**Hand-over after the visit to the submarine rescue ship**

The ship's crew needs a deep-sea remotely operated vehicle. It finds a sunken submarine, surveys it, clears wire and wreckage from the hatch, and brings stores. We would build two a year, each fitted to its own ship.

**Dive.** Working depth is 2,500 m. Speed is 2.5 knots ahead and 1.5 knots sideways. It carries up to 125 kg of stores or tools, weighed in water. If power or telemetry fails, it must surface unaided and be findable at night.

**Work.** It has two seven-function arms, each reaching at least 1.75 m from its pedestal's axis and holding 65 kg at full reach in air. The tools have 19 mm T-bar handles to ISO 13628-8, to be gripped with 4 kN. It must cut 32 mm steel wire.

**Hangar and crane.** With arms stowed, the limits are 3.4 m long, 2.2 m wide and 2.8 m high, lift fitting included. Mass in air is at most 4,000 kg. The ship's 22 mm lifting rope ends in a swaged button, 48 mm in diameter and 100 mm long. Snatch loads are 3 g straight up, or 2 g at 10° from plumb. The low front edge gets knocked on deck gear: allow 20 kN anywhere along it.

**Supply.** The ship's 44 mm armoured umbilical comes down beside the rope and may carry no lifting load. It brings three 3,000 V three-phase circuits and six fibres.

**Upkeep.** A small crew repairs it on an open deck, in salt spray. They want to reach the electronics without taking anything heavy off the vehicle.

**Price.** They have about 3 million euros a vehicle, without the ship's own gear. Processes and suppliers are ours to choose.

---

## What the dive and the crane ask

Seawater at 2,500 m presses with 1,025 × 9.81 × 2,500 = 25 MPa. On the rope, 4,000 kg at 3 g pulls 118 kN. At 2 g and 10° the side pull is 13.6 kN. Drag at 2.5 knots, on a 1.9 × 1.85 m front with a coefficient of 1.2, is about 3.6 kN. Sideways at 1.5 knots it is about 2 kN. The umbilical's drag comes on top.

| Choice | Taken | Rejected | What settles it |
|---|---|---|---|
| Power | Two electric motors driving oil pumps | An electric drive for each thruster and joint | Arms and cutter want oil anyway. Electric thrusters would add eight motors and their drives to the price |
| Horizontal thrust | Four thrusters fore and aft, two across | Four at 45° | 4 × 2.6 = 10.4 kN ahead, against 7.4 kN. The umbilical needs the difference |
| Lifting | One column amidships | Four-leg sling | The rope ends in one button, and sling legs would need four ways past the float |
| Elbow | Rotary vane, 270° | Cylinder, about 120° | The folded length, worked out below |

## One rope, one column

The rope's button sits in a socket pinned to a 114.3 × 17.5 mm column of duplex stainless steel. The column stands in both flanges of a welded box beam, so the flanges take its bending and a 50 mm pin takes the pull. Two 38.1 mm girders lead the load to the four middle posts.

- Column at the upper flange: 13.6 kN × 1.395 m / 112,500 mm³ = 169 MPa. With the pull it is about 185 MPa, against 450 MPa yield.
- Fore girder, with the rope leaning aft: 77 × 0.58 + 13.6 × 1.4 / 0.73 = 71 kN. Then 71 kN × 1.72 m / 4 over a 265 mm depth gives about 68 MPa. Welded 6061 keeps roughly 110 MPa.

Lifting gear keeps 1.5 on yield. A 316 column, with 205 MPa, would have only 1.1; duplex 2205 has 2.4. Girders of 25.4 mm would stand at about 100 MPa, again 1.1; those of 38.1 mm have 1.6. Every vehicle gets a proof lift. The umbilical has its own termination behind the column.

## A frame under a foam roof

The frame is welded from 6061 box tube, mostly 76.2 mm high with 7.94 mm walls. Heavy units stand on the low deck and the float lies on top, which keeps the vehicle upright. About 2.8 m³ of syntactic foam at 416 kg/m³ lifts 2.8 × (1,025 − 416) = 1,700 kg. Hollow tanks would have to stand 25 MPa.

The vehicle is trimmed 22 kg light, so, free of rope and umbilical, it rises when everything stops. Strobes and a radio mast have their own batteries, but 22 kg bares only millimetres of the float, and the strobes sit 330 mm below its top. Four lead weights and six steel bars come off for a payload. There are places for twelve bars, but the thick girders, and the foam that they displace, cost 17 kg in water. With all twelve bars the vehicle would be only 3 kg light.

A 20 kN knock in the middle of the porch gives 20 × 1.72 / 4 = 8.6 kN m between the rails. The front beam alone would reach 205 MPa. The 19 mm deck plate welded to it is 455 mm deep there and takes the moment at 13 MPa. With three quarters of its modulus lost to drain holes it would be 52 MPa, against 110. HDPE bumpers with recessed bolts cover the edge.

## Eight equal thrusters on two pumps

Each pump gives 71 cm³ × 1,750 rpm = 124 l/min. A 28 cm³ thruster motor at 1,500 rpm takes 42 l/min, so one pump drives its two stern thrusters at full speed. Each pump also serves one lateral and one vertical thruster. Losing one pump therefore leaves some thrust in every direction.

Propeller, duct, shaft and bearing housing are the same in all eight places, but for the duct's colour, which serves the price. Two opposed taper bearings carry the thrust, so the motor's shaft gives only torque. Three struts, 16 mm wide and edge-on to the flow, hold each motor.

## Arms that fold inside 3.4 m

The upper arm stows 72° up and the forearm hangs straight down. This puts the foremost point 648 mm ahead of the front posts. With only 120° at the elbow, the 992 mm from elbow to fingertip would point forward at 48° below level, and the vehicle would be about 3.7 m long.

The links are estimated at 72 kg beyond the turret. With 65 kg in the jaw:

| Joint | Needed, N m | Available, N m |
|---|---|---|
| Azimuth, 10° heel | 355 | 1,050 |
| Shoulder, upper arm 40° down, forearm level | 1,640 | 1,800 |
| Elbow | 830 | 970 |
| Wrist pitch | 350 | 400 |

The shoulder has a 45 mm cylinder: 33.4 kN at 21 MPa, on a lever of at least 56 mm. Level and straight, the arm needs 1,890 N m, but the lever is then 113 mm. A vane like the elbow's gives 1,050 N m and would be too weak. The 25 mm rod pin is the weak piece: 29 kN, spread evenly over its seats, bends it to about 240 MPa. That is above annealed 316's 205 MPa. The load really gathers near the eye, but the pin is duplex too, with 450 MPa, and is proof-loaded. The 316 foot pin stands at 173 MPa by the same sum, and at 200 under the full 33.4 kN, so it must become duplex.

In the jaw, a 36 mm piston pushes 21.4 kN into two pairs of links. On a handle each finger gives 10.7 × 28 / 50 = 6 kN.

## Keeping 25 MPa out of the electronics

Of the housings we make, only the two pods are dry. Junction boxes, motors and forearms are oil-filled and compensated, so their walls carry little. A pod's tube has 2 × 25 × 136.5² / (136.5² − 113²) = 160 MPa at its seal bore, against about 240 MPa yield. Its 62 mm thick cap has 1.24 × 25 × (113 / 62)² = 103 MPa, and about 170 MPa between the middle connector bores.

The pods lie across the vehicle, one each side, within 1,648 mm between the rails. All connectors and the electronics tray are on the outer cap. With its leads unplugged, four screws free it, and it draws out through the vehicle's side.

## Two vehicles a year

At this volume stock shapes beat patterns and dies. The propeller is the exception: sixteen a year with twisted blades justify a wax die.

| Pieces | Material | Process |
|---|---|---|
| Rails, posts, beams | 6061-T6 | Sawn, drilled in a jig, welded |
| Decks, girders, gussets | 6061-T6 | Cut flat, welded |
| Thruster brackets | 6061-T6 | Milled from 38.1 mm plate; twelve a year don't pay for a casting pattern |
| Pod tubes and caps | 6061-T6 | Turned, anodised |
| Float | Foam | Milled from glued blocks, painted |
| Ducts; skids and bumpers | HDPE | Milled from pipe; routed from sheet |
| Propellers | A356 | Investment cast, bore and hub faces finished |
| Arm links | Titanium grade 2 | Milled; bare in seawater, and a little over half steel's weight |
| Column, rod pin | Duplex 2205 | Sawn or turned |
| Shafts, other arm pins | 316 | Sawn or turned |
| Jaw piston, crosshead | Phosphor bronze | Turned; milled |

Motors, pumps, vane actuators, valve banks, cylinders, cutter, cameras, sonar and connectors are bought.

## Lines, building and service

The termination stands on the lift beam and reaches 20 mm above the float, so the umbilical's plug comes off from above. Oil and wires pass through the elbow and wrist shafts, then along slots in the cheeks, which are covered at the wrist but open at the elbow. Camera leads hang in slack loops for the full pan.

The frame is welded, then the holes for the column's pin are drilled through both webs in line. Guards and column follow, then shelf units, power units, deck units and valve packs. Next come thrusters, pipes, arms and float. Umbilical, cutter and ballast go on last, before hoses are laid, filled and bled.

## Check against the brief

| Target | Verdict |
|---|---|
| 2,500 m | To be tested: pods and foam in a pressure chamber; makers to confirm the bought units' depth |
| 2.5 and 1.5 knots | To be tested: 10.4 and 5.2 kN static thrust against 3.6 and 2 kN drag, before the umbilical |
| 125 kg payload | Lift not shown: about 110 kg of removable wet weight plus 22 kg leaves 7 kg, too little to rest on estimates; to be weighed in water. The bar and rack need more foam. Stowage not met; trim to be tested |
| Surfaces unaided, findable | To be tested: 22 kg light, but only 7 kg with 125 kg of payload aboard and all weights and bars off, by estimate. Rope and umbilical aren't counted: ask the ship for their wet weights, and work out floats for them. Night not met: the strobes must stand above the float. A jaw locked on the wreck, or the cutter stopped halfway through a wire, would hold it down, so not met until valves open both from the arms' accumulators when power or telemetry stops under water |
| Reach 1.75 m | Met: 1.96 m |
| 65 kg at full reach | Torque met: shoulder 1,890 of 3,770 N m at full reach, elbow 830 of 970. At 40° down the shoulder has under a tenth to spare, so the links must be weighed. Duplex rod pin at 240 of 450 MPa, to be proof-loaded; foot pin to be changed |
| 4 kN on a handle | Met: 6 kN; about 3 kN at the tips |
| Cut 32 mm wire | To be tested: a 38 mm cutter at 84% of rated pressure, for 71% of its rated area |
| 3.4 × 2.2 × 2.8 m | Met: 3.08 × 1.92 × 2.52 m, which leaves 0.32 m of length for the bar |
| 4,000 kg | Met as drawn: about 3,600 kg estimated, filled and rigged; to be weighed with the bar, rack and added foam |
| Snatch loads | Margin of 1.5 met by these sums: 2.4 in the column, 1.6 in the girders; proof lift to follow |
| 20 kN knock | Deck plate met, at 52 of 110 MPa with its drain holes allowed for; its stitch welds to be tested; not met at the forearms |
| Rope, umbilical | Sizes met: 50 × 110 mm button pocket; three circuits and six fibres. The rope's free end must first be threaded up through the socket, off the winch: the ship must agree, or the socket be split. Seizings with slack must keep lift off the umbilical; they aren't drawn yet |
| Electronics access | Met for the pods; to be tested for the arms' bought valve packs, which hold their own controllers. A drawn tray needs a hood against salt spray, which isn't in the model yet |
| 3 million euros | Not costed: quotes must be added up before release. Stock tube and plate, equal thrusters and bought actuators serve it |

Trade-offs remain. The folded forearms hang 159 mm ahead of the bumpers, so a flat wall meets them first. A low bar ahead of them must take the 20 kN. There is no rack for stores, and held in the arms they put the bow down. They need a rack in the arms' reach, and weights beside it to take off in exchange. The nose needs more foam to carry those weights, or the bow dips without stores too. Behind the water trap stands a check valve, which holds back the reservoir's oil while the element is changed. A stop valve there, shut before its spool, would let supply pressure reach the plastic cap; nobody can shut a check valve.

The model that follows has no valves that open jaws and cutter by themselves, no rack and no bar yet; all five steps hold up its release:

1. Work out the circuit that opens jaws and cutter from the accumulators under water, but never lets a jaw drop its load on deck.
2. Place the rack, and trim anew, with more foam, for it and the bar.
3. Fit the bar to the porch: work out its section and legs for 20 kN anywhere along it, and the jaws' way over it.
4. Raise the strobes above the float, and work out floats for rope and umbilical.
5. Make the arms' foot pins of duplex, and draw the umbilical's seizings and the tray's hood.

design.py (build123d, millimetres) builds the pieces and their assembly, and ends with product, the parts list, where each made piece names the folder of its shop programs. Its other words: bodies: what moves as one, the first standing still; joins: how the copies of a body hold; joints: a tree, each at 0 in the pose drawn; stops: copies that meet at the end of a range; loops: pins that close a linkage; springs: their two ends; cables: drawn only; order: each copy with the way it comes from, and how far; show: about six seconds of the product at work; yearly: how many are made in a year; spec: the ratings, loads, sizes and flows of such a product; drives: what moves each axis; tools: tool points with their payload; balances: it walks, flies, swims or balances. Part 1 of 6:

FILE: design.py
"""Work-class hydraulic rescue ROV: welded frame, foam float, eight thrusters and two seven-function arms.

x runs aft from the front posts, y to starboard, z up from under the skids.
"""

import functools
import math

from build123d import *


X, Y, Z, ORIGIN = Vector(1, 0, 0), Vector(0, 1, 0), Vector(0, 0, 1), Vector(0, 0, 0)
SIDES = {"port": -1, "starboard": 1}


def circle_of(count, d, z=0, start=0):
    """Points evenly spaced on a pitch circle."""
    return [Vector(d / 2, 0, z).rotate(Axis.Z, start + 360 * k / count) for k in range(count)]


def level(spots, z):
    return [Vector(x, y, z) for x, y in spots]


def corners(dx, dy, x=0, y=0):
    return [(x + i * dx, y + j * dy) for i in (-1, 1) for j in (-1, 1)]


# Outlines are (x, y) or (x, y, corner radius); turned profiles are (radius, z) likewise.
# Belts are circles (x, y, radius) that the outline wraps anticlockwise; a negative radius is a hollow.

# ---- Fasteners: thread: (pitch, tap drill, clearance hole, counterbore, head, key)
# All are A4-70. Those in metal without a lock nut go in with thread locker.
PORT_THREADS = {14: (1.5, 12.5), 18: (1.5, 16.5), 20: (1.5, 18.5), 27: (2, 25), 33: (2, 31)}  # ISO 9974 ports
METRIC = {3: (0.5, 2.5, 3.4, 6.5, 5.5, 2.5), 4: (0.7, 3.3, 4.5, 8.2, 7, 3), 5: (0.8, 4.2, 5.5, 9.5, 8.5, 4),
          6: (1, 5, 6.6, 11, 10, 5), 8: (1.25, 6.8, 9, 14.5, 13, 6), 10: (1.5, 8.5, 11, 18, 16, 8),
          12: (1.75, 10.2, 13.5, 19.5, 18, 10), 16: (2, 14, 17.5, 26, 24, 14), 60: (2, 58), **PORT_THREADS}
LOCK_NUT = {8: (13, 6.8, 9.2), 10: (16, 8.4, 11.4), 12: (18, 10.8, 14.4), 16: (24, 14.8, 19.6)}  # flats, hexagon, height
CIRCLIPS = {12: (11.5, 1, 16), 20: (19, 1.2, 25), 25: (23.9, 1.2, 31), 50: (47, 2, 58)}  # DIN 471: groove, thickness, outside
LEAD_IN, SEAT_PRESS = 0.5, 0.03  # bearing seats are N7
PROPELLER_WASHER, LID_WASHER, BONDED_SEAL, LUG_T, LUG_END = 6, 1.6, 1, 2, Vector(23.5, 0, 3.75)
FACE_SEAL_W, FACE_SEAL_H = 4, 2.3  # the seat of an O-ring of 3 mm cord
GASKET, GASKET_GROOVE, GASKET_EDGE = (3.5, 3), (5.4, 2.4), 7.4  # width, height; their outer edge's distance from the room
THICK_PLATE, PLATE, MID_PLATE, THIN_PLATE = 25.4, 19.05, 12.7, 6.35
FOOT_WASHER = (13, 24, 2.5)  # ISO 7089 M12

# ---- Frame
HALF = 900  # half of the width
TUBE, POST, TUBE_WALL, TUBE_CORNER = 76.2, 63.5, 7.94, 10
SKID_T, SKID_W, SKID_FROM = 25, 100, -45
FRAME_LENGTH, FRAME_TOP, RAIL_END = 2140, 1125, 2290
POSTS = (POST / 2, 555, 1428, FRAME_LENGTH - POST / 2)
RAIL_Y, INSIDE = HALF - TUBE / 2, HALF - TUBE
LOW_Z, TOP_Z = SKID_T + TUBE / 2, FRAME_TOP - TUBE / 2
SILL, LINTEL = SKID_T + TUBE, FRAME_TOP - TUBE
DECK, DECK_HALF = SILL + PLATE, 815
SHELF, SHELF_HALF = 592, 695
DRAIN_D, DRAIN_PITCH, WASH_D = 90, 170, 360  # holes in the decks
PORCH_X, PORCH_HALF, PORCH_ANGLE = -300, 450, 20
PORCH_FRONT = PORCH_X - (HALF - PORCH_HALF) * math.tan(math.radians(PORCH_ANGLE))
PORCH_SIDE = (HALF - PORCH_HALF) / math.cos(math.radians(PORCH_ANGLE))
SKID_BOLTS = (380, 960, 1640, 1980)
BOLT_SLEEVE, ROD_SLEEVE = (19.05, 3), (22.225, 2.5)  # tube and wall: bolts can't crush the beams
BUMPER_H, BUMPER_BOLT, FRONT_BUMPER_BOLT = 84, 130, 330
FOOT_PAD_D, FOOT_PAD_BOLT = 64, 185
STRAP, STRAP_SCREWS = (-28, 28, 1010, 1120, 6), (1030, TOP_Z)  # over the joints of the middle posts and the upper rails
RAIL_STRAP, RAIL_STRAPS = (TUBE - 2 * TUBE_CORNER, 25.4, 3.175), (940, 1245)  # across the lower rails
GUSSET, PORCH_GUSSET, GUSSET_Y = 95, 160, 886
GUSSETS = ((0, 1, 1), (1, -1, 1), (1, -1, -1), (2, 1, 1), (3, -1, -1))  # post, aft or forward, sill or lintel
STERN_GUSSET = ((0, 0), (112, 0), (112, 70), (12, 215), (0, 215))
FENDER = ((2, 228, 14), (2, 130, 60), (85, 45, 20), (122, 75, 16), (85, 165, 120))
FENDER_BOLTS, FENDER_T = ((32, 150), (78, 88)), 30
STERN_POST, STERN_POST_H = 25.4, 247
BALLAST = (230, 38.1, 53.975)  # one bar
BALLAST_BOLT, BALLAST_Z, BALLAST_EDGE = 80, 32, 15.875
BALLAST_STACKS = {"Bow ballast plate": (165, 4), "Stern ballast plate": (2158, 2)}  # x, places for bars
UPRIGHT_X, UPRIGHT_Y, UPRIGHT_H, CROSS_TUBE_Z = 735, 889, 715, 620
UPRIGHT = ((-82, 0), (40, 0), (40, 215, 6), (10, 215, 6), (25, 500, 60), (75, 590, 60), (75, UPRIGHT_H),
           (-95, UPRIGHT_H), (-95, 600, 60), (-48, 520, 60), (-52, 215, 6), (-82, 215, 6))
UPRIGHT_RIB, UPRIGHT_RIB_X, UPRIGHT_RIB_Z, UPRIGHT_SCREWS = 9.525, -5, (220, UPRIGHT_H), [(-70, 27 + 85 * k) for k in range(3)]
DOCKING_PAD, DOCKING_NOSE = (176, 130), (42, 12)  # the nose stands over the upright's rib
PIPE_D, PIPE_WALL = 114.3, 9.525

# ---- Lift path, for 3 g upright or 2 g at 10 degrees: rope > socket > column > box beam > two girders > the four middle posts.
# The beam's flanges take the column's bending, and its pin only the pull. The umbilical is seized to the rope, and carries no load.
LIFT_X, LIFT_GRIP, LIFT_PIN, LIFT_PIN_PLAY = 930, 152.4, 50, 0.5
LIFT_SHIM = 3  # under each circlip, picked to suit the width of the beam as welded
LIFT_DEPTH, LIFT_WEB, LIFT_FLANGE, GIRDER_T, COLUMN_HOLE = 254, 15.88, 170, 38.1, 116
LIFT_SPAN = (POSTS[1] + POST / 2 + GIRDER_T, POSTS[2] - POST / 2 - GIRDER_T)
LIFT_GIRDER = ((0, -INSIDE), (TUBE, -INSIDE), (TUBE, -880), (160, -880), (160, -760, 200), (265, -120, 200))  # one half, x down
COLUMN_FOOT, COLUMN_TOP, COLUMN_WALL, LIFT_PINS, SOCKET_Z = 855, 2320, 17.46, (960, 2255), 2200  # heavy-wall tube
ROPE_HOLE, BUTTON_ROOM = 24, (50, 110)  # for a 22 mm rope with a button 48 x 100
BELL_R, BELL_ANGLE, BELL_DEPTH, SOCKET_H = 250, 15, 38, 320  # the rope leaves over a bell-mouth
BELL_MOUTH = ((ROPE_HOLE / 2 + BELL_DEPTH * math.tan(math.radians(BELL_ANGLE)), SOCKET_H, 5), (ROPE_HOLE / 2, SOCKET_H - BELL_DEPTH, BELL_R))
SOCKET_FLOOR = COLUMN_TOP - SOCKET_Z
SOCKET_CROWN = SOCKET_FLOOR + BUTTON_ROOM[1]
LIFT_SOCKET = ((COLUMN_HOLE / 2, 0), (LIFT_GRIP / 2, 0), (LIFT_GRIP / 2, 150), (70, 165), (70, 250, 40), (48, SOCKET_H), *BELL_MOUTH,
               (ROPE_HOLE / 2, SOCKET_CROWN), (BUTTON_ROOM[0] / 2, SOCKET_CROWN), (BUTTON_ROOM[0] / 2, SOCKET_FLOOR), (COLUMN_HOLE / 2, SOCKET_FLOOR))

FLOAT_TOP, FLOAT_EDGE, BROW, FLOAT_GAP, TAIL_SEAM, TAIL_END = 1850, 12, 20, 6, 980, 2435
NOSE_SIDE = ((121, FRAME_TOP), (121, FLOAT_TOP), (-215, FLOAT_TOP, 120), (-375, 1790, 90), (-462, 1400, 400),
             (-462, 1255, 40), (-85, FRAME_TOP, 100))
NOSE_PLAN = ((130, -FLOAT_GAP), (-480, -FLOAT_GAP), (-480, -560, 100), (-385, -798, 70), (-105, -HALF, 60), (130, -HALF))
MIDDLE_SIDE = ((147, FRAME_TOP), (673, FRAME_TOP), (673, 1645, 60), (628, 1715, 60), (628, FLOAT_TOP, 24), (147, FLOAT_TOP))
TAIL_SIDE = ((797, FRAME_TOP), (TAIL_END, FRAME_TOP), (TAIL_END, FLOAT_TOP, 30), (850, FLOAT_TOP, 24), (850, 1715, 60),
             (797, 1635, 60))
SCOOP_X, SCOOP_ANGLE, SCOOP_TOP, SCOOP_R = 412, 15, 1600, 230
LAMP_BAY = (-200, -610, 1480)  # its aft wall, inner wall and ceiling
BEACON_X, BEACON_BAY = 134, (140, 60, 1350)  # width, depth, floor
WELL_D, COLUMN_WAY = 440, 140
FOOT_RELIEF, FOOT_RELIEF_H = (-210, 130, -70, 50, 55), 45
ROD_Y, ROD_WAY, ROD_SINK, ROD_LENGTH, FLOAT_WASHER = (330, 650), 40, (90, 45), 820, 80
BEAM_RODS = (ROD_Y, ROD_Y, ROD_Y[:1], ROD_Y[:1])
RODS = [(x, y) for x, row in zip(POSTS, BEAM_RODS) for y in row]
INSERT_D, INSERT_BAR, INSERT_L = 26, 25.8, 40  # bonded into the foam
TRIM_FLOAT, TRIM_FLOAT_AT, TRIM_FLOAT_SCREWS = (560, 122), (390, 1062), ((-180, -35), (180, -35))  # between the girders, whose weight they carry
WING, WING_Z, WING_SCREWS = (122, 140), 1670, ((106, -50), (106, 50))
WING_WINDOW = ((66, -38, 5), (92, -38, 5), (92, 38, 5), (66, 38, 5))
SLEEVE_D, SLEEVE_WALL, SLEEVE_Z = 101.6, 6.35, (1585, 1700)
BEACON = ((0, -185), (38, -185), (44, -175), (44, -160), (41, -158), (41, -150), (44, -148), (44, -60.6), (41, -60.6), (41, -54.4),
          (44, -54.4), (44, 0), (48, 0), (48, 12), (42, 16), (42, 85, 15), (22, 105), (0, 105))
BEACON_HEAD = ((0, 105), (18, 105), (18, 116), (34, 124), (34, 144, 12), (14, 156), (0, 156))
MAST, MAST_D, MAST_H, MAST_FOOT = (-218, -690), 22, 520, 90
LAMP_POST, LAMP_D, LAMP_L = 90, 70, 95
NOSE_LAMPS = (((-275, 846, 1640), True), ((-372, 806, 1605), True), ((-466, 330, 1390), False))  # post's tip; on the cheek
STROBE = (-450, 540, 1520)
CLIP, CLIP_BASE, CLIP_WAY, CLIP_LANES, BEACON_CLIP = (25, 12, 13), (44, 22, 1.2), (19, 10), {"a": -4.5, "b": 4.5}, (108, 1408)
CHEEK_CLIPS = ((-155, 1712, 55), (-152, 1552, -15), (-172, 1458, -15))  # x, z, and the leads' lean from plumb
TRAY_Z, TRAY_LENGTH, TRAY_HALF, TRAY_BEND, TRAY_BOLTS = 1025, 430, 200, 10, (14, 70)
TRAY_LOBES = ((-400, 45), (-345, 150, 25), (-275, 125, 30), (-245, 62, 8), (-205, 130, 15), (-150, 75, 30), (-110, 55))
FLOOD_LAMP, FLOOD_HEIGHT, TRAY_LAMP = (-265, 80), 270, (-390, 148)
FLOOD_BODY = ((0, -55), (60, -55, 15), (84, -20), (84, 30), (0, 30))
FLOOD_HOOD = ((0, 30), (95, 30), (95, 110), (88, 110), (80, 70), (0, 70))

# ---- Thrusters: z along the jet from the bracket's face, x toward the bracket's foot
THRUSTER_Y, FOOT, HANGER_FOOT = 650, 275, 547
# Each foot is bolted to a pad that is welded on its beam; the bolts stand on both sides of the beam, tightened to 25 kN
PAD, PAD_T, PAD_HOLLOW, FOOT_T, FOOT_BOLTS = (150, 200), 15.88, 213, 25.4, (57, 80)
LATERAL_Y, BOW_LATERAL_X, STERN_LATERAL_X = -585, (POSTS[0] + POSTS[1]) / 2, 1860
HANGER_BEAM_Y = LATERAL_Y + FOOT_T + PAD_T + POST / 2
WELLS = (POSTS[0] + FOOT, POSTS[2] + FOOT)
TOP_BEAMS = {"Bow": (-THRUSTER_Y, THRUSTER_Y), "Fore": (), "Aft": (), "Stern": ()}  # and the lamp trays that are bolted to them
DUCT = ((183, 0, 5), (210, 0, 8), (210, 130, 130), (187, 180, 5), (172, 180, 6), (172, 40, 90))  # no diffuser
DUCT_SCREWS, DUCT_INSERT = [Vector(195, 0).rotate(Axis.Z, a) for a in (-22, 22, 180)], 24
STRUT_W, STRUT_H, STRUT_EDGE, STRUT_BLEND, STRUT_NECK = 16, 38.1, 6, 12, 30  # three rounded struts stand edge-on to the flow
BRACKET_HUB, SHOULDER_X, WINDOW_END, FOOT_STEP = 66, 164, 172, 197
BRACKET = ((DUCT_SCREWS[2].X, 0, 14), *((x, -STRUT_W / 2 - r, -r) for x, r in ((-170, STRUT_NECK), (-77, STRUT_BLEND))), (0, 0, BRACKET_HUB),
           (SHOULDER_X - STRUT_BLEND, -BRACKET_HUB - STRUT_BLEND, -STRUT_BLEND))  # one half of its belt, as far as the foot
BRACKET_WINDOW = ((0, 0, -BRACKET_HUB), *((x, s * (BRACKET_HUB - STRUT_W - 10), 10) for x, s in ((68, -1), (WINDOW_END - 10, -1), (WINDOW_END - 10, 1), (68, 1))))
HANGER = ((263, -170, 20), (389, -160, 30), (518, -PAD[1] / 2 - 30, -30))
HANGER_WINDOW = ((235, 40, 9), (410, 54, 9), (260, 115, 10))
STAY_Y, RIB_TIP, RIB_SCREWS = -FOOT, (205, 40), [(x, 0) for x in (230, 330, 430)]  # a rib behind the hanger takes the thrust up to two beams
HUB_D, MOTOR_CIRCLE, MOTOR_FACE = 76, 104, -49
TAPER_BEARING, TAPER_SEATS = (30, 55, 17), (-43, 25)  # 32006
SHIM = 0.5  # behind the motor's pilot, picked for 0.05 of end play
PILOT_END = TAPER_SEATS[0] - SHIM
CUP_SEAT, CUP_SLIDE, CONE_SEAT = (TAPER_BEARING[1] - SEAT_PRESS) / 2, (TAPER_BEARING[1] + 0.02) / 2, (TAPER_BEARING[0] + 0.02) / 2  # radii
SHAFT_SEAL, SEAL_FLOOR, HOUSING_NOSE, SEAL_SLEEVE = (35, 52, 7), 28, 43, 20  # two seals back to back, on a hard sleeve
OIL_NIPPLE = Vector(0, 64, -27)
HOUSING_MOUTH = MOTOR_FACE + FACE_SEAL_H
BEARING_HOUSING = ((CUP_SLIDE, HOUSING_MOUTH + LEAD_IN), (CUP_SLIDE + LEAD_IN, HOUSING_MOUTH), (CUP_SLIDE + FACE_SEAL_W, HOUSING_MOUTH),
                   (CUP_SLIDE + FACE_SEAL_W, MOTOR_FACE), (65, MOTOR_FACE), (65, -PLATE), (HUB_D / 2, -PLATE), (HUB_D / 2, HOUSING_NOSE),
                   (SHAFT_SEAL[1] / 2, HOUSING_NOSE), (SHAFT_SEAL[1] / 2, SEAL_FLOOR), (24.5, SEAL_FLOOR), (24.5, TAPER_SEATS[1]),
                   (CUP_SEAT, TAPER_SEATS[1]), (CUP_SEAT, 12), (CUP_SLIDE, 11))
PROPELLER_SHAFT = ((0, -82), (12.49, -82), (12.49, -45), (CONE_SEAT, -45), (CONE_SEAT, -26), (18, -26), (18, 8), (CONE_SEAT, 8),
                   (CONE_SEAT, 24), (14.98, 25), (14.98, 44), (12.49, 44), (12.49, 104), (6.5, 104), (6.5, 108.5), (8, 108.5), (8, 138), (0, 138))
KEY, KEY_SEAT, KEYS = (8, 7), 8.5, {"Key": (-64, 28), "Propeller key": (75, 50)}  # DIN 6885 A: middle, length
KEYWAY_TOP = KEY_SEAT + KEY[1] + 0.3
PROPELLER_D, PROPELLER_PITCH, BLADES, PROPELLER_Z = 338, 270, 4, (45, 108)  # 75 N m at 1500 rpm, for 2.6 kN
PROPELLER_BORE, CAST_BORE, HUB_FACING, BLADE_FILLET = 25, 22, 0.4, 3
BLADE = ((24, 56, 34), (46, 69, 21), (70, 84, 15), (120, 124, 10), (172, 160, 6))  # radius, chord, thickness: the root flares into the hub
THRUSTER_MOTOR = ((23.5, PILOT_END), (27.45, PILOT_END), (27.45, MOTOR_FACE), (65, MOTOR_FACE), (65, -69), (42, -72), (42, -100), (58, -118, 15),
                  (58, -205, 30), (42, -235), (0, -235), (0, -92), (21, -92), (21, -47.9), (16.5, -47.9), (16.5, -45), (23.5, -45))
MOTOR_PORTS, MOTOR_PORT_Z = ((12, -21), (12, 21), (-24, 0)), -255  # two working ports and the case drain

# ---- Arms: the links lie along x and turn about z
ARM_X, ARM_Y = -183, 600
SHOULDER, UPPER_ARM, FOREARM, KNUCKLE, TOOL = (121, 172), 851, 483, 133, 376
SHOULDER_ANGLE, ELBOW_ANGLE = 72, -162
BASE_D, BASE_T, BASE_CIRCLE, AZIMUTH_CIRCLE, BASE_WAY = 236, 14, 200, 84, 50
BASE_BOSS, BASE_BOSS_H = 150, 16  # it reaches down into the deck
AZIMUTH_DOWELS, AZIMUTH_SCREWS = circle_of(4, AZIMUTH_CIRCLE), [p for a in (30, 60) for p in circle_of(4, AZIMUTH_CIRCLE, start=a)]
DRUM_D, DRUM_Z, DRUM_ROOM, AZIMUTH_TOP = 140, (16, 160), 132, 159.5
AZIMUTH_BUSH, TOP_BUSH, THRUST_WASHER = (105, 110, 30), (100, 105, 30), (62, 90, 2)  # they leave the vane's shaft only the torque
NOSE_HALF, CYLINDER_FOOT, ROD_PIN, EYE_HALF = 35.5, (167, 65), (430, -39), 13
TURRET_SIDE = ((-80, 16), (78, 16), (78, 41, 9), (191, 41, 23), (191, 89, 23), (138, 89, 9), (149, 168, 40), (149, 200, 27), (93, 200, 27),
               (93, 160, 9), (-80, 160))
TURRET_FORK = (140, 125)  # the slot's back and top
AZIMUTH_CAP = ((6.75, 0), (48, 0), (48, 16), (38, 30), (9.75, 30), (9.75, 17), (6.75, 17))
BIG_SQUARE, SMALL_SQUARE, SQUARE_CORNER, SHAFT_END = 38, 30, 5, 64
UNION_D, UNION_H = 22, 7  # the head on each end of a shaft, where oil and wires come out
UPPER_HALF, UPPER_ROOM, UPPER_WALL, LINK_EDGE = 50, 38, 8, 4
UPPER_BELT = ((0, 0, 42), (*ROD_PIN, 32), (705, 12, -22), (UPPER_ARM, 0, 62), (724, 116, 25), (292, 280, -200), (45, 72, 20))
UPPER_MOUTH = ((-60, -100), (520, -100), (480, 0), (130, 40), (130, 120), (-60, 120))
UPPER_PANELS = (((70, -30, 9), (385, -52, 9), (385, 0, 9), (70, 8, 9)), ((90, 30, 9), (250, 24, 9), (250, 66, 9), (90, 72, 9)),
                ((560, 0, 9), (690, 50, 9), (765, 60, 9), (722, 126, 9), (610, 108, 9)))
UPPER_SCREWS, UPPER_DOWELS, UPPER_BOSS = ((280, 48), (420, 62), (540, 8), (570, 84)), ((170, 48), (725, 100)), 24
UPPER_DRAINS = ((95, -10), (330, -22), (660, 80))  # the hollow floods through these
ARM_HOSE, HOSE_Y, ELBOW_HOSE_Z, ROD_PORT = (70, 62), 24, 22, 29  # where the bundle parts, and its ways inside the arm
ELBOW_CASE, ELBOW_CIRCLE, ELBOW_SHAFT, ELBOW_BUSH, WRIST_SHAFT = 112, 96, 50, 55, 40
ELBOW_DOWELS = circle_of(2, ELBOW_CIRCLE, start=30)
SHOULDER_PIN, SHOULDER_BUSH, CYLINDER_PIN, EYE_D, COVER_D, COVER_T, COVER_RIM = 30, 34, 25, 42, 76, 12, (96, 5)
FOOT_LOCK, FOOT_GROOVE = 25, 22  # the set screw's place along the pin, and its groove's diameter
CYLINDER_D, CYLINDER_BORE, CYLINDER_ROD, CYLINDER_ENDS, CYLINDER_SHUT = 54, 45, 25, (32, 285), 325
BODY_HALF, BODY_DEPTH, BODY_ENDS, CHEEK_T, CHEEK_STEP = 51, 55, (160, 420), 20, 150
FOREARM_BELT = ((0, 0, 62), (FOREARM, 0, 52))
CHEEK_SCREWS, CHEEK_DOWELS = corners(80, 38, 295), ((250, 0), (340, 0))
CHEEK_WAYS, CHEEK_SLOT = (194, 388), 17  # the feed-throughs, and half the width of the slots from them to the shafts
CHEEK_PANEL = ((228, -24, 9), (362, -24, 20), (362, 24, 20), (228, 24, 9))
VALVE_ROOM, VALVE_FLOOR = (176, 406, -32, 32, 9), -10
LID_SIDE = ((BODY_ENDS[0], 0), (BODY_ENDS[1], 0), (BODY_ENDS[1], 26, 10), (225, 26, 40), (BODY_ENDS[0], 3))
LID_SCREWS, LID_SEAT = [(x, y) for x in (190, 260, 335, 400) for y in (-44, 44)], 6
WRIST_VALVES, WRIST_VALVES_HALF, WRIST_VALVES_H, WRIST_VALVE_SCREWS, FOREARM_BOARD = 343, 27, 45, ((-33, 0), (33, 0)), 252
KNUCKLE_HALF, CARTRIDGE_D, CARTRIDGE_KEY = 50, 80, (18, 44, 45)  # the key's width, height from the axis and angle
WRIST_CHEEK, WRIST_SCREWS, WRIST_SEAT = ((0, 0, 48), (150, -34, 14), (150, 34, 14)), corners(25, 34, 109), 7.5
SLOT_COVER, SLOT_COVER_T, SLOT_SCREWS = ((0, 0, 34), (95, 0, 25)), 1.9, ((-28, 0), (70, -23), (70, 23))
WRIST_ENDS, WRIST_NOSE, WRIST_WIDE, WRIST_WAY, ROLL_MOTOR = (58, 164), 174, 55, 75, (62, 122)
WRIST_WAY_D, ROLL_DOWEL, ROLL_MOTOR_SEAL, ROLL_SOCKET = 17.5, 100, 114, 11
ROLL_BEARING, ROLL_SEAT, ROLL_ROOM, ROLL_NUT, ROLL_SEAL, ROLL_SEAL_Z = (60, 90, 13), 147, 84, (80, 11), (65, 80, 8), 163
ROLL_FACE = ROLL_SEAT + ROLL_BEARING[2]
WRIST_CAP_SCREWS, WRIST_BLEED, ROLL_OIL_WAY, QUILL = corners(40, 44), Vector(0, WRIST_WIDE, 130), 32, (7, 6)
PALM_Z, PALM_T, PALM_D = 188, 14, 100
JAW_BORE, JAW_FLOOR, JAW_STROKE, JAW_WAY = 36, 143, 25, 23.3  # 21 kN at 210 bar, for a grip of 4 kN
JAW_MOUTH, JAW_MOUTH_Z, JAW_LEAD = 39, 183, 20  # the oil slot ends in this wider mouth, and a cone leads the seal into the bore
SPINDLE = ((0, 124), (30, 124), (30, 143.5), (28.5, 143.5), (28.5, 147.5), (30.005, 147.5), (30.005, ROLL_FACE), (32, ROLL_FACE),
           (32.5, ROLL_FACE + 1.5), (32.5, 176), (PALM_D / 2, 176), (PALM_D / 2, PALM_Z), (JAW_MOUTH / 2, PALM_Z), (JAW_MOUTH / 2, JAW_MOUTH_Z - 0.5),
           (JAW_BORE / 2, JAW_MOUTH_Z - 0.5 - (JAW_MOUTH - JAW_BORE) / 2 / math.tan(math.radians(JAW_LEAD))), (JAW_BORE / 2, JAW_FLOOR), (0, JAW_FLOOR))
JAW_FEEDS = (Vector(0, 0, SPINDLE[0][1] + ROLL_SOCKET), Vector(JAW_WAY, 0, SPINDLE[0][1]))  # oil from the roll motor's shaft
PALM_SCREWS = (*corners(35, 22), (0, -41), (0, 41))
FINGER_PIVOT, FINGER_PIN, CROSSHEAD_PIN, CROSSHEAD_ENDS, JAW_HALF, JAW_PLAY, PALM_CHEEK = (278, 15), (306, 43), (250, 43), (234, 262), 12, 0.3, 25
JAW_PIN, JAW_HOLE, JAW_BUSH = 12, 12.03, 14
LINK_HALF = JAW_HALF + JAW_PLAY + THIN_PLATE
PISTON_SEAL_ROOT, PISTON_SEAL_Z = 28.5, (170, 173.2)  # groove to ISO 7425-1
JAW_PISTON = ((0, JAW_FLOOR + JAW_STROKE), (17.96, JAW_FLOOR + JAW_STROKE), (17.96, PISTON_SEAL_Z[0]), *((PISTON_SEAL_ROOT / 2, z) for z in PISTON_SEAL_Z),
              (17.96, PISTON_SEAL_Z[1]), (17.96, 182), (8, 182), (8, CROSSHEAD_ENDS[0]), (0, CROSSHEAD_ENDS[0]))
T_BAR = 19.05  # the handle of ISO 13628-8. The notches close to 15.6, so they clamp it with the tips 9.6 apart
STEM_GROOVE, STEM_ANGLE = T_BAR + 0.45, 2.8  # the handle's stem lies between the tips, and keys it; the fingers then stand so far open
NOTCH = (328, 11, 5)
FINGER = ((265, 2, 12), (319, 2), NOTCH, (339, 0), (TOOL, 0), (TOOL, 10, 4), (314, 59, 14), (292, 54, 10), (265, 26, 12))
ROD_SEAL_ID, ROD_SEAL_OD, ROD_SEAL_H = 16, 24, 5
PIN_D, PIN_TIGHT, PIN_FREE = 10, 9.97, 10.03  # dowel pins, and their reamed holes
# Diamond pins take the torque about an actuator's axis or a round dowel, and leave their distance from it free.
# Length, stand-out and size over the lands
DIAMOND_PINS = {"Azimuth diamond pin": (32, 10.5, 9.95), "Elbow diamond pin": (18, 7, 9.9), "Link diamond pin": (24, 13, 9.95)}
DIAMOND_LAND, DIAMOND_FLANK = 3, 30  # the lands' width and the flanks' angle

# ---- Power units: z along the shaft from the motor's flange
POWER_UNITS, POWER_Y, POWER_HEIGHT = ((790, 1), (1200, -1)), 100, 200  # x, the side that the pump is on
POWER_FEET = corners(140, 220, 0, -320)
MOTOR_PILOT = 140
POWER_MOTOR = ((25, 8), (MOTOR_PILOT / 2 - 0.03, 8), (MOTOR_PILOT / 2 - 0.03, 0), (170, 0), (170, -40), (160, -44), (160, -596), (170, -600),
               (170, -640, 20), (0, -640), (0, -60), (25, -60))
BELL_LENGTH, BELL_CIRCLE = 160, 235
PUMP_PILOT, PUMP_BOLTS, PUMP_SHAFT_L = 127, corners(57.25, 57.25), 56  # SAE C, four bolts
SUCTION_BORE, FLANGE, FLANGE_T, FLANGE_BOLTS = 50, (102, 90), 16, corners(38.9, 21.45)  # SAE J518 code 61, 2 inch: 124 l/min flow at 1.05 m/s
PUMP_INLET, INLET_LEAN, SUCTION_D, SUCTION_RISE, SUCTION_REACH = Vector(-95, 0, 195), 20, 57, 55, 80  # the pump's elbow points inboard and up
MOTOR_SHAFT, PUMP_SHAFT = (48, 14, 27.5), (31.75, 7.94, 19.4)  # diameter, the key's width and its top from the axis: DIN 6885, and SAE C
MOTOR_HUB, PUMP_HUB, COUPLING_D, COUPLING_JAW = (20, 76), (BELL_LENGTH - PUMP_SHAFT_L, 146), 104, 25  # the jaws end 3 short of the other hub
BELL_HOUSING = ((MOTOR_PILOT / 2, 0), (132, 0), (132, 20), (98, 20, 6), (98, BELL_LENGTH), (PUMP_PILOT / 2, BELL_LENGTH), (PUMP_PILOT / 2, 115),
                (MOTOR_PILOT / 2, 115))

# ---- Pods and reservoirs: z along the tube from its inner end
POD_X, RESERVOIR_X, HOUSING_Y, HOUSING_Z = 790, 1200, 250, 790
HOUSING_D, HOUSING_BORE, HOUSING_L, SEAL_BORE, SPIGOT = 273.05, 222.25, 440, 226, 32
CAP_D, CAP_T, CAP_CIRCLE, CAP_GROOVES, PENETRATOR_CIRCLE = 290, 30, 250, (10, 22), 150
POD_PLUGS = {"coils": Vector(-23, 8), "compensators": Vector(23, 8),
             **dict(zip(("level", "fibre", "signals", "arm", "power", "110 V", "gauge"), circle_of(10, PENETRATOR_CIRCLE, start=-18)))}
POD_VENT, LEVEL_PORT, CAP_EARTH = (0, -85), (0, -88), (0, -110)
BEAD_ROOT, BEAD_NOSE = 107.5, 109.5  # radii of the oil cap's groove for the diaphragm's bead, and of the land behind it
CRADLE_R, CRADLE_T, CRADLE_FOOT, BARREL_NUT, BARREL_Z = 165, 40, 60, 22, 28
CRADLE_MIDDLES = (CRADLE_T / 2, HOUSING_L - CRADLE_T / 2)
# The suction elbow points down and forward; the port cap is fitted a quarter turn on, and has its lug in the second hole
SUCTION_LEAD = (-Y).rotate(Axis.Z, 45)
SUCTION_PORT, RETURN_PORT, OIL_CAP_EARTHS = SUCTION_LEAD * 60, SUCTION_LEAD * -30, [Vector(CAP_EARTH).rotate(Axis.Z, a) for a in (0, 90)]
RELIEF_PORT, *DRAIN_PORTS = (SUCTION_LEAD.rotate(Axis.Z, 35 * k) * -90 for k in (0, -3, -2, -1, 1, 2, 3))
SUCTION_WAY, SUCTION_WAYS = 96, ((1040, -180), (1022, 178))  # in the shelf
CHASSIS, CHASSIS_T, CHASSIS_BEND, CHASSIS_DROP, CHASSIS_SCREWS = (358, 188), 3.04, 4, 60, ((-35, -30), (35, -30))
CHASSIS_SIDE, CHASSIS_TAB, CHASSIS_NECK = 30, (50, 42), 15  # the folded sides' height; each end tab's half width and height
DISC_D, DISC_T, DISC_EDGE, DISC_SINK = HOUSING_BORE - 0.55, 15, 3, 8.5  # it carries the chassis' far end in the bore
DISC_VENT, DISC_VENTS, DISC_NOTCH = 50, circle_of(6, 120, start=30)[:3], 15  # air and a leak pass it
POD_UNITS = {"Power supply": (290, -42, 60), "Telemetry computer": (290, 42, 75), "Switch module": (190, -42, 45), "Gyrocompass": (190, 42, 75)}  # x, y, height
POD_BOARD, POD_UNIT_SCREW, POD_PROBE, POD_PROBE_L, PROBE_WAY = (85, 0), 28, (79, 0), 49, (79, -52)
GROMMET = (5, 9, 10.2, 12, 2)  # bore, hole, barb, head, and the height of these two
BOARD, BOARD_HOLES, BOARD_PLUGS, STANDOFF_H = (100, 56, 1.6), corners(45, 23), {"supply": (-38, 0), "coils": (38, 0), "sensors": (-6, -22.5)}, 10
PISTON_Z, PISTON_FLOOR, PISTON_TRAVEL, GUIDE_BAR, GUIDE_D = 170, 35, (-70, 25), 25.4, 20  # it sweeps 3.4 litres
RESERVOIR_PISTON = ((6.75, 0), (103, 0, 6), (103, 80), (72, 80), (72, PISTON_FLOOR), (6.75, PISTON_FLOOR))
SPRING_WIRE, SPRING_D, SPRING_COILS, SPRING_FREE = 12, 140, 9, 450  # 0.39 to 0.64 bar over the sea, always above the compensators
SPRING_FITTED = HOUSING_L - PISTON_Z - PISTON_FLOOR

# ---- Valve packs: y points inboard from the manifold's outer face
PACK_X, PACK_Y, PACK_Z, MANIFOLD = 297, 760, 345, (436, 90, 160)
SPOOLS, COIL_W, BANK_Z = 6, 36, 48  # each spool has two coil heads, and a work port behind each
PILLAR_D = 31.75
BANK_BOLTS, BANK_SINK = [(x, 42) for x in (-198, -144, -72, 0, 72, 144, 198)], 12  # from behind, sunk out of a spanner's way
PILLARS, DROP_PIPES, GALLERY_Z = (-185, 185), (-108, -36, 36, 108), 33  # return, arm's return, arm's supply, supply
WORK_PORTS = [((k + 0.5 - SPOOLS) * COIL_W, 68) for k in range(2 * SPOOLS)]
RISER_Y, HIGH_PORT_Z, GAUGE_Z = 28, 118, 27  # every other port rises to a second row, so that a spanner reaches each hose
LOW_PORTS, HIGH_PORTS = WORK_PORTS[1::2], [(x, HIGH_PORT_Z) for x, _ in WORK_PORTS[::2]]
PORT_RISERS, TEST_POINTS = [(x, RISER_Y) for x, _ in HIGH_PORTS], [(x, 138) for x, _ in HIGH_PORTS[1:]]
MAIN_PIPE, BRANCH_PIPE, LINE_WALL, PIPE_BEND = 25.4, 19.05, 2.5, 60
DROP_PIPE = ((0, -20), (0, -185), (115, -185))
LOW_PIPE_Y, PIPE_CLAMPS, CLAMP_SCREW, HIGH_CLAMPS, HIGH_PIPE_IN, POST_CLAMP_Z = -795, (920, 1225), 35, (1640, 1900), 22, 685
UNION_GRIP, PIPE_ENDS = 35, {"Pipe union": 45, "Check valve": 120, "Small union": 70}  # how far they reach over a pipe, and beyond it
RISER_OFFSET = 75  # the pressure riser steps inboard, and the fore ends are staggered, to leave a spanner room at each nut
PRESSURE_PIPE, RETURN_PIPE = ((750, 212), (1348, 212), (1348, 320, -RISER_OFFSET), (1348, 390, -RISER_OFFSET)), ((670, 150), (1368, 150), (1368, 370))
STERN_PIPE = ((1580, 985), (2045, 985), (2045, 540))

# ---- Units on the decks: where they stand, and their screws, which go in from above. Coats are masked under anodes and earth lugs.
# So placed, they trim the vehicle 22 kg light and within two degrees of level; trim weights and ballast bars come off for a payload.
DECK_UNITS = {"Compensator": ([(1985, -260), (1540, -275), (1985, 520), (1540, -435), (1985, 680), (1540, 275), (1540, 435), (1985, -420)],
                              ((-64, -64), (64, 64))),
              "Filter": ([(1530, s * y) for y in (585, 715) for s in (-1, 1)], ((-48, -48), (48, 48))),
              "Oil cooler": ([(1750, s * 275) for s in (-1, 1)], corners(105, 76)),
              "Accumulator": ([(425, s * 340) for s in (-1, 1)], ((-48, -48), (48, 48))),
              "Transformer": ([(1745, 645)], corners(100, 148)),
              "Trim weight": ([(2005, -110 + 120 * k) for k in range(4)], ((-60, 0), (60, 0))),
              "Depth gauge": ([(-80, 255)], ((-36, -36), (36, 36))),
              "Sonar": ([(-345, -305)], ((-30, 80), (30, -80))),
              "Arm valve pack": ([(200, s * 350) for s in (-1, 1)], corners(133, 70)),
              "Anode": ([*corners(190, 680, 970), (1850, -755), (1850, -620), (1750, 425), (-140, -290)], ((-70, 0), (70, 0)))}
UNIT_FOOT, UNIT_SEATS, DECK_THREAD = 12, {"Trim weight": 102, "Anode": 32}, 18  # the height at which the screws bear
COOLER, COOLER_PORTS = (250, 126, 240), ((-95, 0), (-25, 0))
COMPENSATOR_OUTLETS = [*circle_of(4, 64, 260), *circle_of(2, 84, 260, 45)]  # four for oil; the level sensor's bus, in and out
CUTTER, HOLSTER, HOLSTER_WALL, CUTTER_BODY, CUTTER_PORTS = (-325, 315), (152.4, 127, 150), 4.76, (140, 100, 170), ((65, 0, 235), (65, 0, 285))
HOLSTER_BEARING, HOLSTER_RISE, HOLSTER_HEEL, HOLSTER_STANDS = 225, 25, 10, (-35, 35)  # it points at the port arm, beside the lower camera's view
TRANSFORMER, TRANSFORMER_PORTS = (260, 270, 250), ((-80, -80), (0, -80), (80, -80), (80, 70), (-80, 70))
EARTH_STUDS, HOUSING_STUD_Y = {"termination": (1340, 0), "starboard motor": (720, -585), "port motor": (1270, 585), "transformer": (1885, 785)}, 180
MOTOR_EARTH, TRANSFORMER_EARTH = Vector(-90, -80, -640), Vector(110, 115, TRANSFORMER[2])
ARM_PACK, ARM_PACK_PORTS = (240, 190, 330), [(x, y) for x in (-84, -28, 28, 84) for y in (-50, 50)]
UMBILICAL_X, UMBILICAL_BEND, UMBILICAL_SWEEP, UMBILICAL_WRAPS = 1260, 900, 34, 17
# The termination stands on the lift beam, and reaches up through the float, where the umbilical's plug is in the open
BOTTLE_D, BOTTLE_FLANGE, BOTTLE_FLANGE_T, BOTTLE_TOP, BOTTLE_SCREWS = 90, 134, 14, FLOAT_TOP + 20, circle_of(4, 112, start=45)
PLUG_D, PLUG_DEPTH, PLUG_TOP, TAIL_WAY = 70, 40, 2000, 84
TERMINATION_TAILS = {**dict(zip(("transformer", "port motor", "starboard motor"), circle_of(3, 32, start=-30))),
                     **{name: (X * 32).rotate(Axis.Z, a) for name, a in (("oil", 30), ("starboard fibre", 135), ("earth", 165), ("port fibre", 270))}}
JUNCTION_BOXES = {"port": 645, "starboard": 965}  # they lie across the shelf
BOX, BOX_WALL, BOX_FLOOR, BOX_LID = (260, 140, 80), 22, 32, 20
BOX_ROOM, GLAND_Z = (*(s * (size / 2 - BOX_WALL) for size in BOX[:2] for s in (-1, 1)), 10), 50
BOX_SCREWS, BOX_FEET = [(x, y) for x in (-120, 0, 120) for y in (-61, 61)], ((-65, 0), (65, 0))  # the feet's blind holes lie clear of those inside
BOX_GLANDS = [*((Vector(x, s * BOX[1] / 2, GLAND_Z), Y * s) for s in (1, -1) for x in range(-80, 81, 40)),
              *((Vector(s * BOX[0] / 2, y, GLAND_Z), X * s) for s in (-1, 1) for y in (26, -26))]
BOX_PLUGS = ("oil", "pan", "tilt", "camera", "beacon", "lamp 3", "lamp 2", "lamp 1", "lamp 4", "floodlight", "sensor", "pump", "power", "signals")
STRIP_SCREWS, BOX_PROBE, FOREARM_PROBE, PROBE = ((-98, 0), (98, 0)), (20, 36), (396, 0), (24, 12, 10)

# ---- Water trap
TRAP, TRAP_CIRCLE, TRAP_CAP_CIRCLE, TRAP_TOP = (705, -800, 465), 152, 114, 110
TRAP_BODY = ((0, -105), (45, -105), (56, -95), (56, 0), (86, 0), (86, 7), (83, 7), (83, 11), (86, 11), (86, 18), (65, 18), (65, TRAP_TOP),
             (48, TRAP_TOP), (48, -10), (20, -10), (20, -85), (0, -85))
TRAP_CAP = ((0, -16), (47.95, -16), (47.95, -10), (45.6, -10), (45.6, -6), (47.95, -6), (47.95, 0), (92, 0), (92, 26, 8), (50, 42, 20),
            (22, 80, 20), (0, 80))
TRAP_PORTS = {"inlet": (Vector(0, 62, 60), Y), "outlet": (Vector(53, 0, -55), X)}  # outside the element, and under its core
TRAP_VALVE, TRAP_VALVE_L = (225, 290), 350  # the check valve's body on its long nipple, and its hose end

# ---- Hoses and cables: diameter and jacket. Their end fittings and ties are left out, and a bundle is drawn as one line
# arm: six hoses and a lead, which part into elbow and cylinder; azimuth: two hoses and a lead; tubes: 3 mm, in two layers or one.
# All leads of an arm are wires in an open, oil-filled hose.
LINES = {"suction": (62, "black rubber"), "main": (24, "#77736f rubber"), "hose": (17, "black rubber"), "grey": (20, "#8b8784 rubber"),
         "red": (16, "#c01c2c rubber"), "drain": (13, "black rubber"), "oil": (9, "#3c3c40 rubber"), "arm": (24, "black rubber"),
         "elbow": (18, "black rubber"), "cylinder": (17, "black rubber"), "azimuth": (14, "black rubber"), "tubes": (6, "stainless steel"),
         "flat tubes": (3, "stainless steel"), "power": (22, "black rubber"), "cable": (11, "black rubber"), "lead": (7, "#23221c rubber"),
         "earth": (7, "green plastic"), "wire": (4, "dark grey plastic"), "flat lead": (3, "dark grey plastic")}
COIL, COIL_D, COIL_TURNS, COIL_PITCH = (1172, -822, 878), 225, 5.5, 11.5

# ---- Cameras
CAMERA_X, CAMERA_PLATE_Z, LOW_CAMERA_X = -285, 1062, -150
ROTATOR_D, ROTATOR_L, ROTATOR_CIRCLE = 100, 120, 44
ELL_T, ELL_BEND, ELL_OUT, ELL_UP, ELL_HALF = 4.76, 6, 110, 100, 40


# ---- Features that the pieces share

def seat(at=ORIGIN, way=Z, x=None):
    """A place whose z points along way."""
    return Plane(origin=at, z_dir=way, x_dir=x).location

def path(points, closed=False):
    """Straight edges through points, with an arc at each corner that has a radius."""
    turns = []
    for k, point in enumerate(points):
        here = Vector(*point[:2])
        if len(point) == 2:
            turns.append((here,))
            continue
        back, on = ((Vector(*points[i % len(points)][:2]) - here).normalized() for i in (k - 1, k + 1))
        half, r = math.acos(back.dot(on)) / 2, point[2]
        turns.append((here + back * r / math.tan(half), here + (back + on).normalized() * (r / math.sin(half) - r), here + on * r / math.tan(half)))
    return linked(turns, closed)


def linked(turns, closed):
    edges = []
    for k, turn in enumerate(turns):
        if len(turn) == 3:
            edges.append(Edge.make_three_point_arc(*turn))
        if closed or k + 1 < len(turns):
            edges.append(Edge.make_line(turn[-1], turns[(k + 1) % len(turns)][0]))
    return Wire(edges)


def outline(points):
    return Face(path(points, closed=True))


def belt(circles):
    """The outline that a belt takes round circles."""
    angles, turns = [], []
    for (x0, y0, r0), (x1, y1, r1) in zip(circles, (*circles[1:], circles[0])):
        angles.append(math.atan2(y1 - y0, x1 - x0) - math.acos((r0 - r1) / math.hypot(x1 - x0, y1 - y0)))
    for k, (x, y, r) in enumerate(circles):
        sweep = (angles[k] - angles[k - 1]) % math.copysign(math.tau, r)
        turns.append([Vector(x + r * math.cos(angles[k - 1] + f * sweep), y + r * math.sin(angles[k - 1] + f * sweep)) for f in (0, 0.5, 1)])
    return Face(linked(turns, True))


def oblong(x0, x1, y0, y1, r=0):
    return outline([(x, y, r) if r else (x, y) for x, y in ((x0, y0), (x1, y0), (x1, y1), (x0, y1))])


def centred(w, h, r=0, x=0, y=0):
    return oblong(x - w / 2, x + w / 2, y - h / 2, y + h / 2, r)


def both_halves(half):
    return [*half, *((p[0], -p[1], *p[2:]) for p in reversed(half))]


def pad(sketch, start, end, plane=Plane.XY, mode=Mode.ADD):
    extrude(plane.offset(start) * sketch, end - start, dir=plane.z_dir, mode=mode)


def pocket(sketch, start, end, plane=Plane.XY):
    pad(sketch, start, end, plane, Mode.SUBTRACT)


def turned(profile, edge=LEAD_IN, place=Location()):
    """Revolves a profile about z, with a chamfer on each square outside corner that has room for one; drilled holes have none."""
    points, spots = [], [Vector(*p[:2]) for p in profile]
    sense = sum(a.cross(b).Z for a, b in zip(spots, (*spots[1:], spots[0])))
    for k, here in enumerate(spots):
        back, on = spots[k - 1] - here, spots[(k + 1) % len(spots)] - here
        square = abs(back.dot(on)) < 1e-6 and on.cross(back).Z * sense > 0
        at_end = here.Y in (min(p.Y for p in spots), max(p.Y for p in spots))
        drill = (12 if at_end else 20) if (back + on).X > 0 else 0
        if edge and square and here.X > drill and len(profile[k]) == 2 and min(back.length, on.length) > 9 * edge:
            points += [tuple(here + leg.normalized() * edge)[:2] for leg in (back, on)]
        else:
            points.append(profile[k])
    revolve(place * (Plane.XZ * outline(points)), Axis.Z.located(place))


def ring(bore, outside, z0, z1, edge=0):
    turned(((bore / 2, z0), (outside / 2, z0), (outside / 2, z1), (bore / 2, z1)), edge)


def bosses(d, spots, way, length, mode=Mode.ADD):
    with Locations(*[seat(spot, way) for spot in spots]):
        Cylinder(d / 2, length, align=(Align.CENTER, Align.CENTER, Align.MIN), mode=mode)


def drilled(d, spots, way, depth):
    bosses(d, spots, way, depth, Mode.SUBTRACT)


def bored(d, spots, way, depth):
    """A seat with its lead-in."""
    drilled(d, spots, way, depth)
    with Locations(*[seat(spot, way) for spot in spots]):
        Cone(d / 2 + LEAD_IN, d / 2, LEAD_IN, align=(Align.CENTER, Align.CENTER, Align.MIN), mode=Mode.SUBTRACT)


def cleared(m, spots, way, depth, sink=0):
    """Clearance holes for screws, counterbored by sink."""
    drilled(METRIC[m][2], spots, way, depth)
    if sink:
        drilled(METRIC[m][3], spots, way, sink)


def tapped(m, spots, way, depth):
    """Blind threads, with the tap drill two pitches deeper."""
    drilled(m, spots, way, depth)
    drilled(METRIC[m][1], spots, way, depth + 2 * METRIC[m][0])


def face_seal(pilot, at, way):
    """The seat for an O-ring round a pilot."""
    drilled(pilot + 2 * FACE_SEAL_W, [at], way, FACE_SEAL_H)


def band(room, width):
    """A strip round a room: a gasket, or its groove."""
    x0, x1, y0, y1, r = room
    outer, inner = (oblong(x0 - by, x1 + by, y0 - by, y1 + by, r + by) for by in (GASKET_EDGE, GASKET_EDGE - width))
    return Face(outer.outer_wire(), [inner.outer_wire()])


def clipped_end(r, shaft, at, beyond):
    """The end of a turned profile, with the groove for a circlip DIN 471."""
    groove, thick, _ = CIRCLIPS[shaft]
    return (r, at), (groove / 2, at), (groove / 2, at + thick + 0.1), (r, at + thick + 0.1), (r, at + beyond), (0, at + beyond)


def hexagon(flats, z0, z1, mode=Mode.ADD):
    pad(outline([tuple(p)[:2] for p in circle_of(6, flats / math.cos(math.pi / 6))]), z0, z1, mode=mode)


def drive_square(size, x=0, play=0):
    return centred(size - play, size - play, SQUARE_CORNER, x)


def box_tube(width, x0, x1, mitres=(0, 0)):
    """Frame tube along x, TUBE high, its ends mitred in plan."""
    pad(centred(width, TUBE, TUBE_CORNER), x0 - width, x1 + width, Plane.YZ)
    pocket(centred(width - 2 * TUBE_WALL, TUBE - 2 * TUBE_WALL, TUBE_CORNER - TUBE_WALL), x0 - width, x1 + width, Plane.YZ)
    a, b = (width * math.tan(math.radians(m)) for m in mitres)
    pad(outline([(x0 - a, -width), (x1 - b, -width), (x1 + b, width), (x0 + a, width)]), -TUBE, TUBE, mode=Mode.INTERSECT)


def flange(at, out, top, thickness, radius):
    """A flange folded up from a sheet on z = 0. Its outer face passes through at and looks along out; top is its free edge."""
    face, rise = Plane(origin=at, x_dir=Z.cross(out), z_dir=out), radius + thickness
    s0, s1 = top[0][0], top[-1][0]
    pad(outline([(s0, rise), *top, (s1, rise)]), -thickness, 0, face)
    revolve(face.offset(-rise) * oblong(s0, s1, 0, thickness), Axis(Vector(at) - out * rise + Z * rise, out.cross(Z)), 90)


def rim(part, axis=Axis.Z, end=-1):
    """The outer edges of the last face along an axis."""
    return part.faces().filter_by(axis).sort_by(axis)[end].outer_wire().edges()


# ---- Frame

def make_lower_rail():
    mitre = (90 - PORCH_ANGLE) / 2
    with BuildPart() as rail:
        box_tube(TUBE, PORCH_X + TUBE / 2 * math.tan(math.radians(mitre)), RAIL_END, (mitre, 0))
        cleared(10, [(x, 0, TUBE / 2) for x in SKID_BOLTS], -Z, TUBE)
    return rail.part


def make_upper_rail():
    with BuildPart() as rail:
        box_tube(TUBE, 0, FRAME_LENGTH)
        drilled(6, [(x, 0, -TUBE / 2) for x in HIGH_CLAMPS], Z, TUBE_WALL)
        drilled(8, [(x, -TUBE / 2, STRAP_SCREWS[1] - TOP_Z) for x in POSTS[1:3]], Y, TUBE_WALL)
    return rail.part


def make_post():
    with BuildPart() as post:
        box_tube(POST, SILL, LINTEL)
        drilled(9, [(x, 0, TUBE / 2) for x in (SILL + 60, LINTEL - 60)], -Z, TUBE_WALL)  # flooding holes
    return post.part


def make_middle_post():
    with BuildPart() as post:
        add(make_post())
        drilled(8, [(STRAP_SCREWS[0], 0, -TUBE / 2)], Z, TUBE_WALL)
    return post.part


def make_post_strap():
    with BuildPart() as strap:
        pad(oblong(*STRAP), 0, THIN_PLATE)
        cleared(8, [Y * z for z in STRAP_SCREWS], Z, THIN_PLATE)
    return strap.part


def make_rail_strap():
    with BuildPart() as strap:
        Box(*RAIL_STRAP)
    return strap.part


def make_clamp_pad():
    with BuildPart() as plate:
        pad(oblong(-14, 26, -15, 15, 3), 0, MID_PLATE)
        drilled(6, [ORIGIN], Z, MID_PLATE)
    return plate.part


def top_sleeves(name):
    """The sleeves in a beam for the lamp trays' bolts and the float's rods: piece, hole, mouths, way in, length."""
    (across, along), rods = TRAY_BOLTS, dict(zip(TOP_BEAMS, BEAM_RODS))[name]
    return [("Short sleeve", BOLT_SLEEVE[0], [(u, POST / 2, v) for x in TOP_BEAMS[name] for u, v in corners(along, across, x)], -Y, POST),
            ("Rod sleeve", ROD_SLEEVE[0], [(s * y, 0, TUBE / 2) for y in rods for s in (-1, 1)], -Z, TUBE)]


def sleeved_beam(x0, x1, sleeves):
    with BuildPart() as beam:
        box_tube(POST, x0, x1)
        drilled(9, [(x, 0, -TUBE / 2) for x in (x0 + 60, x1 - 60)], Z, TUBE_WALL)  # flooding holes
        for _, hole, mouths, way, length in sleeves:
            if mouths:
                drilled(hole, mouths, way, length)
    return beam.part


def make_cross_beam():
    return sleeved_beam(-INSIDE, INSIDE, ())


def make_bow_top_beam():
    return sleeved_beam(-INSIDE, INSIDE, top_sleeves("Bow"))


def make_fore_top_beam():
    return sleeved_beam(-INSIDE, INSIDE, top_sleeves("Fore"))


def make_aft_top_beam():
    return sleeved_beam(-INSIDE, INSIDE, top_sleeves("Aft"))


def make_stern_top_beam():
    return sleeved_beam(-INSIDE, INSIDE, top_sleeves("Stern"))


def crush_sleeve(size, length):
    d, wall = size
    with BuildPart() as sleeve:
        ring(d - 2 * wall, d, 0, length)
    return sleeve.part


def make_short_sleeve():
    return crush_sleeve(BOLT_SLEEVE, POST)


def make_rod_sleeve():
    return crush_sleeve(ROD_SLEEVE, TUBE)


def bay_beam(bay):
    return sleeved_beam(POSTS[bay] + POST / 2, POSTS[bay + 1] - POST / 2, ())


def make_bow_hanger_beam():
    return bay_beam(0)


def make_stern_hanger_beam():
    return bay_beam(2)


def make_thruster_pad():
    """Its hollow ends clear a duct that stands on its side of the foot."""
    with BuildPart() as plate:
        pad(centred(*PAD, 6), 0, PAD_T)
        drilled(2 * PAD_HOLLOW, [X * s * FOOT for s in (-1, 1)], Z, PAD_T)
        cleared(12, level(corners(*FOOT_BOLTS), 0), Z, PAD_T)
    return plate.part


def make_hanger_rib():
    """x runs up from the thruster's axis, y inboard from the hanger's back."""
    (tip, edge), top, reach = RIB_TIP, HANGER_FOOT - TUBE / 2, STAY_Y + POST / 2 - LATERAL_Y - FOOT_T
    notch = HANGER_FOOT - PAD[0] / 2
    with BuildPart() as rib:
        pad(outline([(tip, 0), (notch, 0), (notch, PAD_T), (top, PAD_T), (top, reach), (top - edge, reach, 20), (tip, edge, 10)]),
            -THICK_PLATE / 2, THICK_PLATE / 2)
        tapped(12, level(RIB_SCREWS, 0), Y, 28)
    return rib.part


def porch_tube(length, mitres, bolt):
    """Its outer face, on -y, is length long."""
    a, b = (TUBE / 2 * math.tan(math.radians(m)) for m in mitres)
    with BuildPart() as beam:
        box_tube(TUBE, -length / 2 + a, length / 2 + b, mitres)
        cleared(10, [(s * bolt, TUBE / 2, 0) for s in (-1, 1)], -Y, TUBE)
    return beam.part


def make_porch_beam():
    return porch_tube(2 * PORCH_HALF, (PORCH_ANGLE / 2, -PORCH_ANGLE / 2), FRONT_BUMPER_BOLT)


def make_porch_corner():
    with BuildPart() as corner:
        add(porch_tube(PORCH_SIDE, (PORCH_ANGLE / 2, (PORCH_ANGLE - 90) / 2), BUMPER_BOLT))
        cleared(10, [(FOOT_PAD_BOLT, 0, TUBE / 2)], -Z, TUBE)
    return corner.part


def gusset(leg):
    with BuildPart() as plate:
        pad(outline([(0, 0), (leg, 0), (leg, 6), (leg / 4, leg / 4, leg * 0.8), (6, leg), (0, leg)]), -THIN_PLATE / 2, THIN_PLATE / 2)
    return plate.part


def make_gusset():
    return gusset(GUSSET)


def make_porch_gusset():
    return gusset(PORCH_GUSSET)


def make_stern_gusset():
    with BuildPart() as plate:
        pad(outline(STERN_GUSSET), -THIN_PLATE / 2, THIN_PLATE / 2)
        cleared(8, level(FENDER_BOLTS, THIN_PLATE / 2), -Z, THIN_PLATE)
    return plate.part


def make_stern_post():
    with BuildPart() as post:
        pad(centred(STERN_POST, STERN_POST), 0, STERN_POST_H, Plane.YZ)
    return post.part


def perforated(edge, screws, threads, shafts):
    """A deck plate with drain holes wherever its screws and threads, its shafts (x, y, d) and the beams under it leave room."""
    face = outline(edge)
    taken = [(x, y, 20) for x, y in screws + threads] + shafts
    grid = [(DRAIN_PITCH * (i - 0.2), DRAIN_PITCH * j) for i in range(-3, 14) for j in range(-4, 5)]
    free = [p for p in grid if face.is_inside(p) and face.outer_wire().distance_to(p) > DRAIN_D * 0.8
            and all(math.dist(p, t[:2]) > (DRAIN_D + t[2]) / 2 + 20 for t in taken) and all(abs(p[0] - x) > (DRAIN_D + POST) / 2 for x in POSTS)]
    pad(face, -PLATE, 0)
    drilled(DRAIN_D, level(free, 0), -Z, PLATE)
    for d, spots in ((METRIC[12][2], screws), (12, threads)):
        if spots:
            drilled(d, level(spots, 0), -Z, PLATE)


def unit_screws(aft):
    return [(x + u, y + v) for spots, feet in DECK_UNITS.values() for x, y in spots if (x > 0) == aft for u, v in feet]


def make_deck():
    screws = [(x + u, side * (POWER_Y + v)) for x, side in POWER_UNITS for u, v in POWER_FEET]
    screws += [(PACK_X + u, s * (PACK_Y - MANIFOLD[1] / 2)) for u in PILLARS for s in (-1, 1)]
    screws += [(x, LOW_PIPE_Y + CLAMP_SCREW) for x in PIPE_CLAMPS]
    studs = [stud for unit, stud in EARTH_STUDS.items() if unit != "termination"]
    with BuildPart() as deck:
        perforated(both_halves([(POSTS[0] + 10, -DECK_HALF), (POSTS[3], -DECK_HALF)]), screws, unit_screws(aft=True),
                   [*((x, 0, WASH_D) for x in WELLS), *((*stud, 20) for stud in studs)])
        cleared(8, level(studs, 0), -Z, PLATE)
        drilled(WASH_D, [(x, 0, 0) for x in WELLS], -Z, PLATE)
    return deck.part
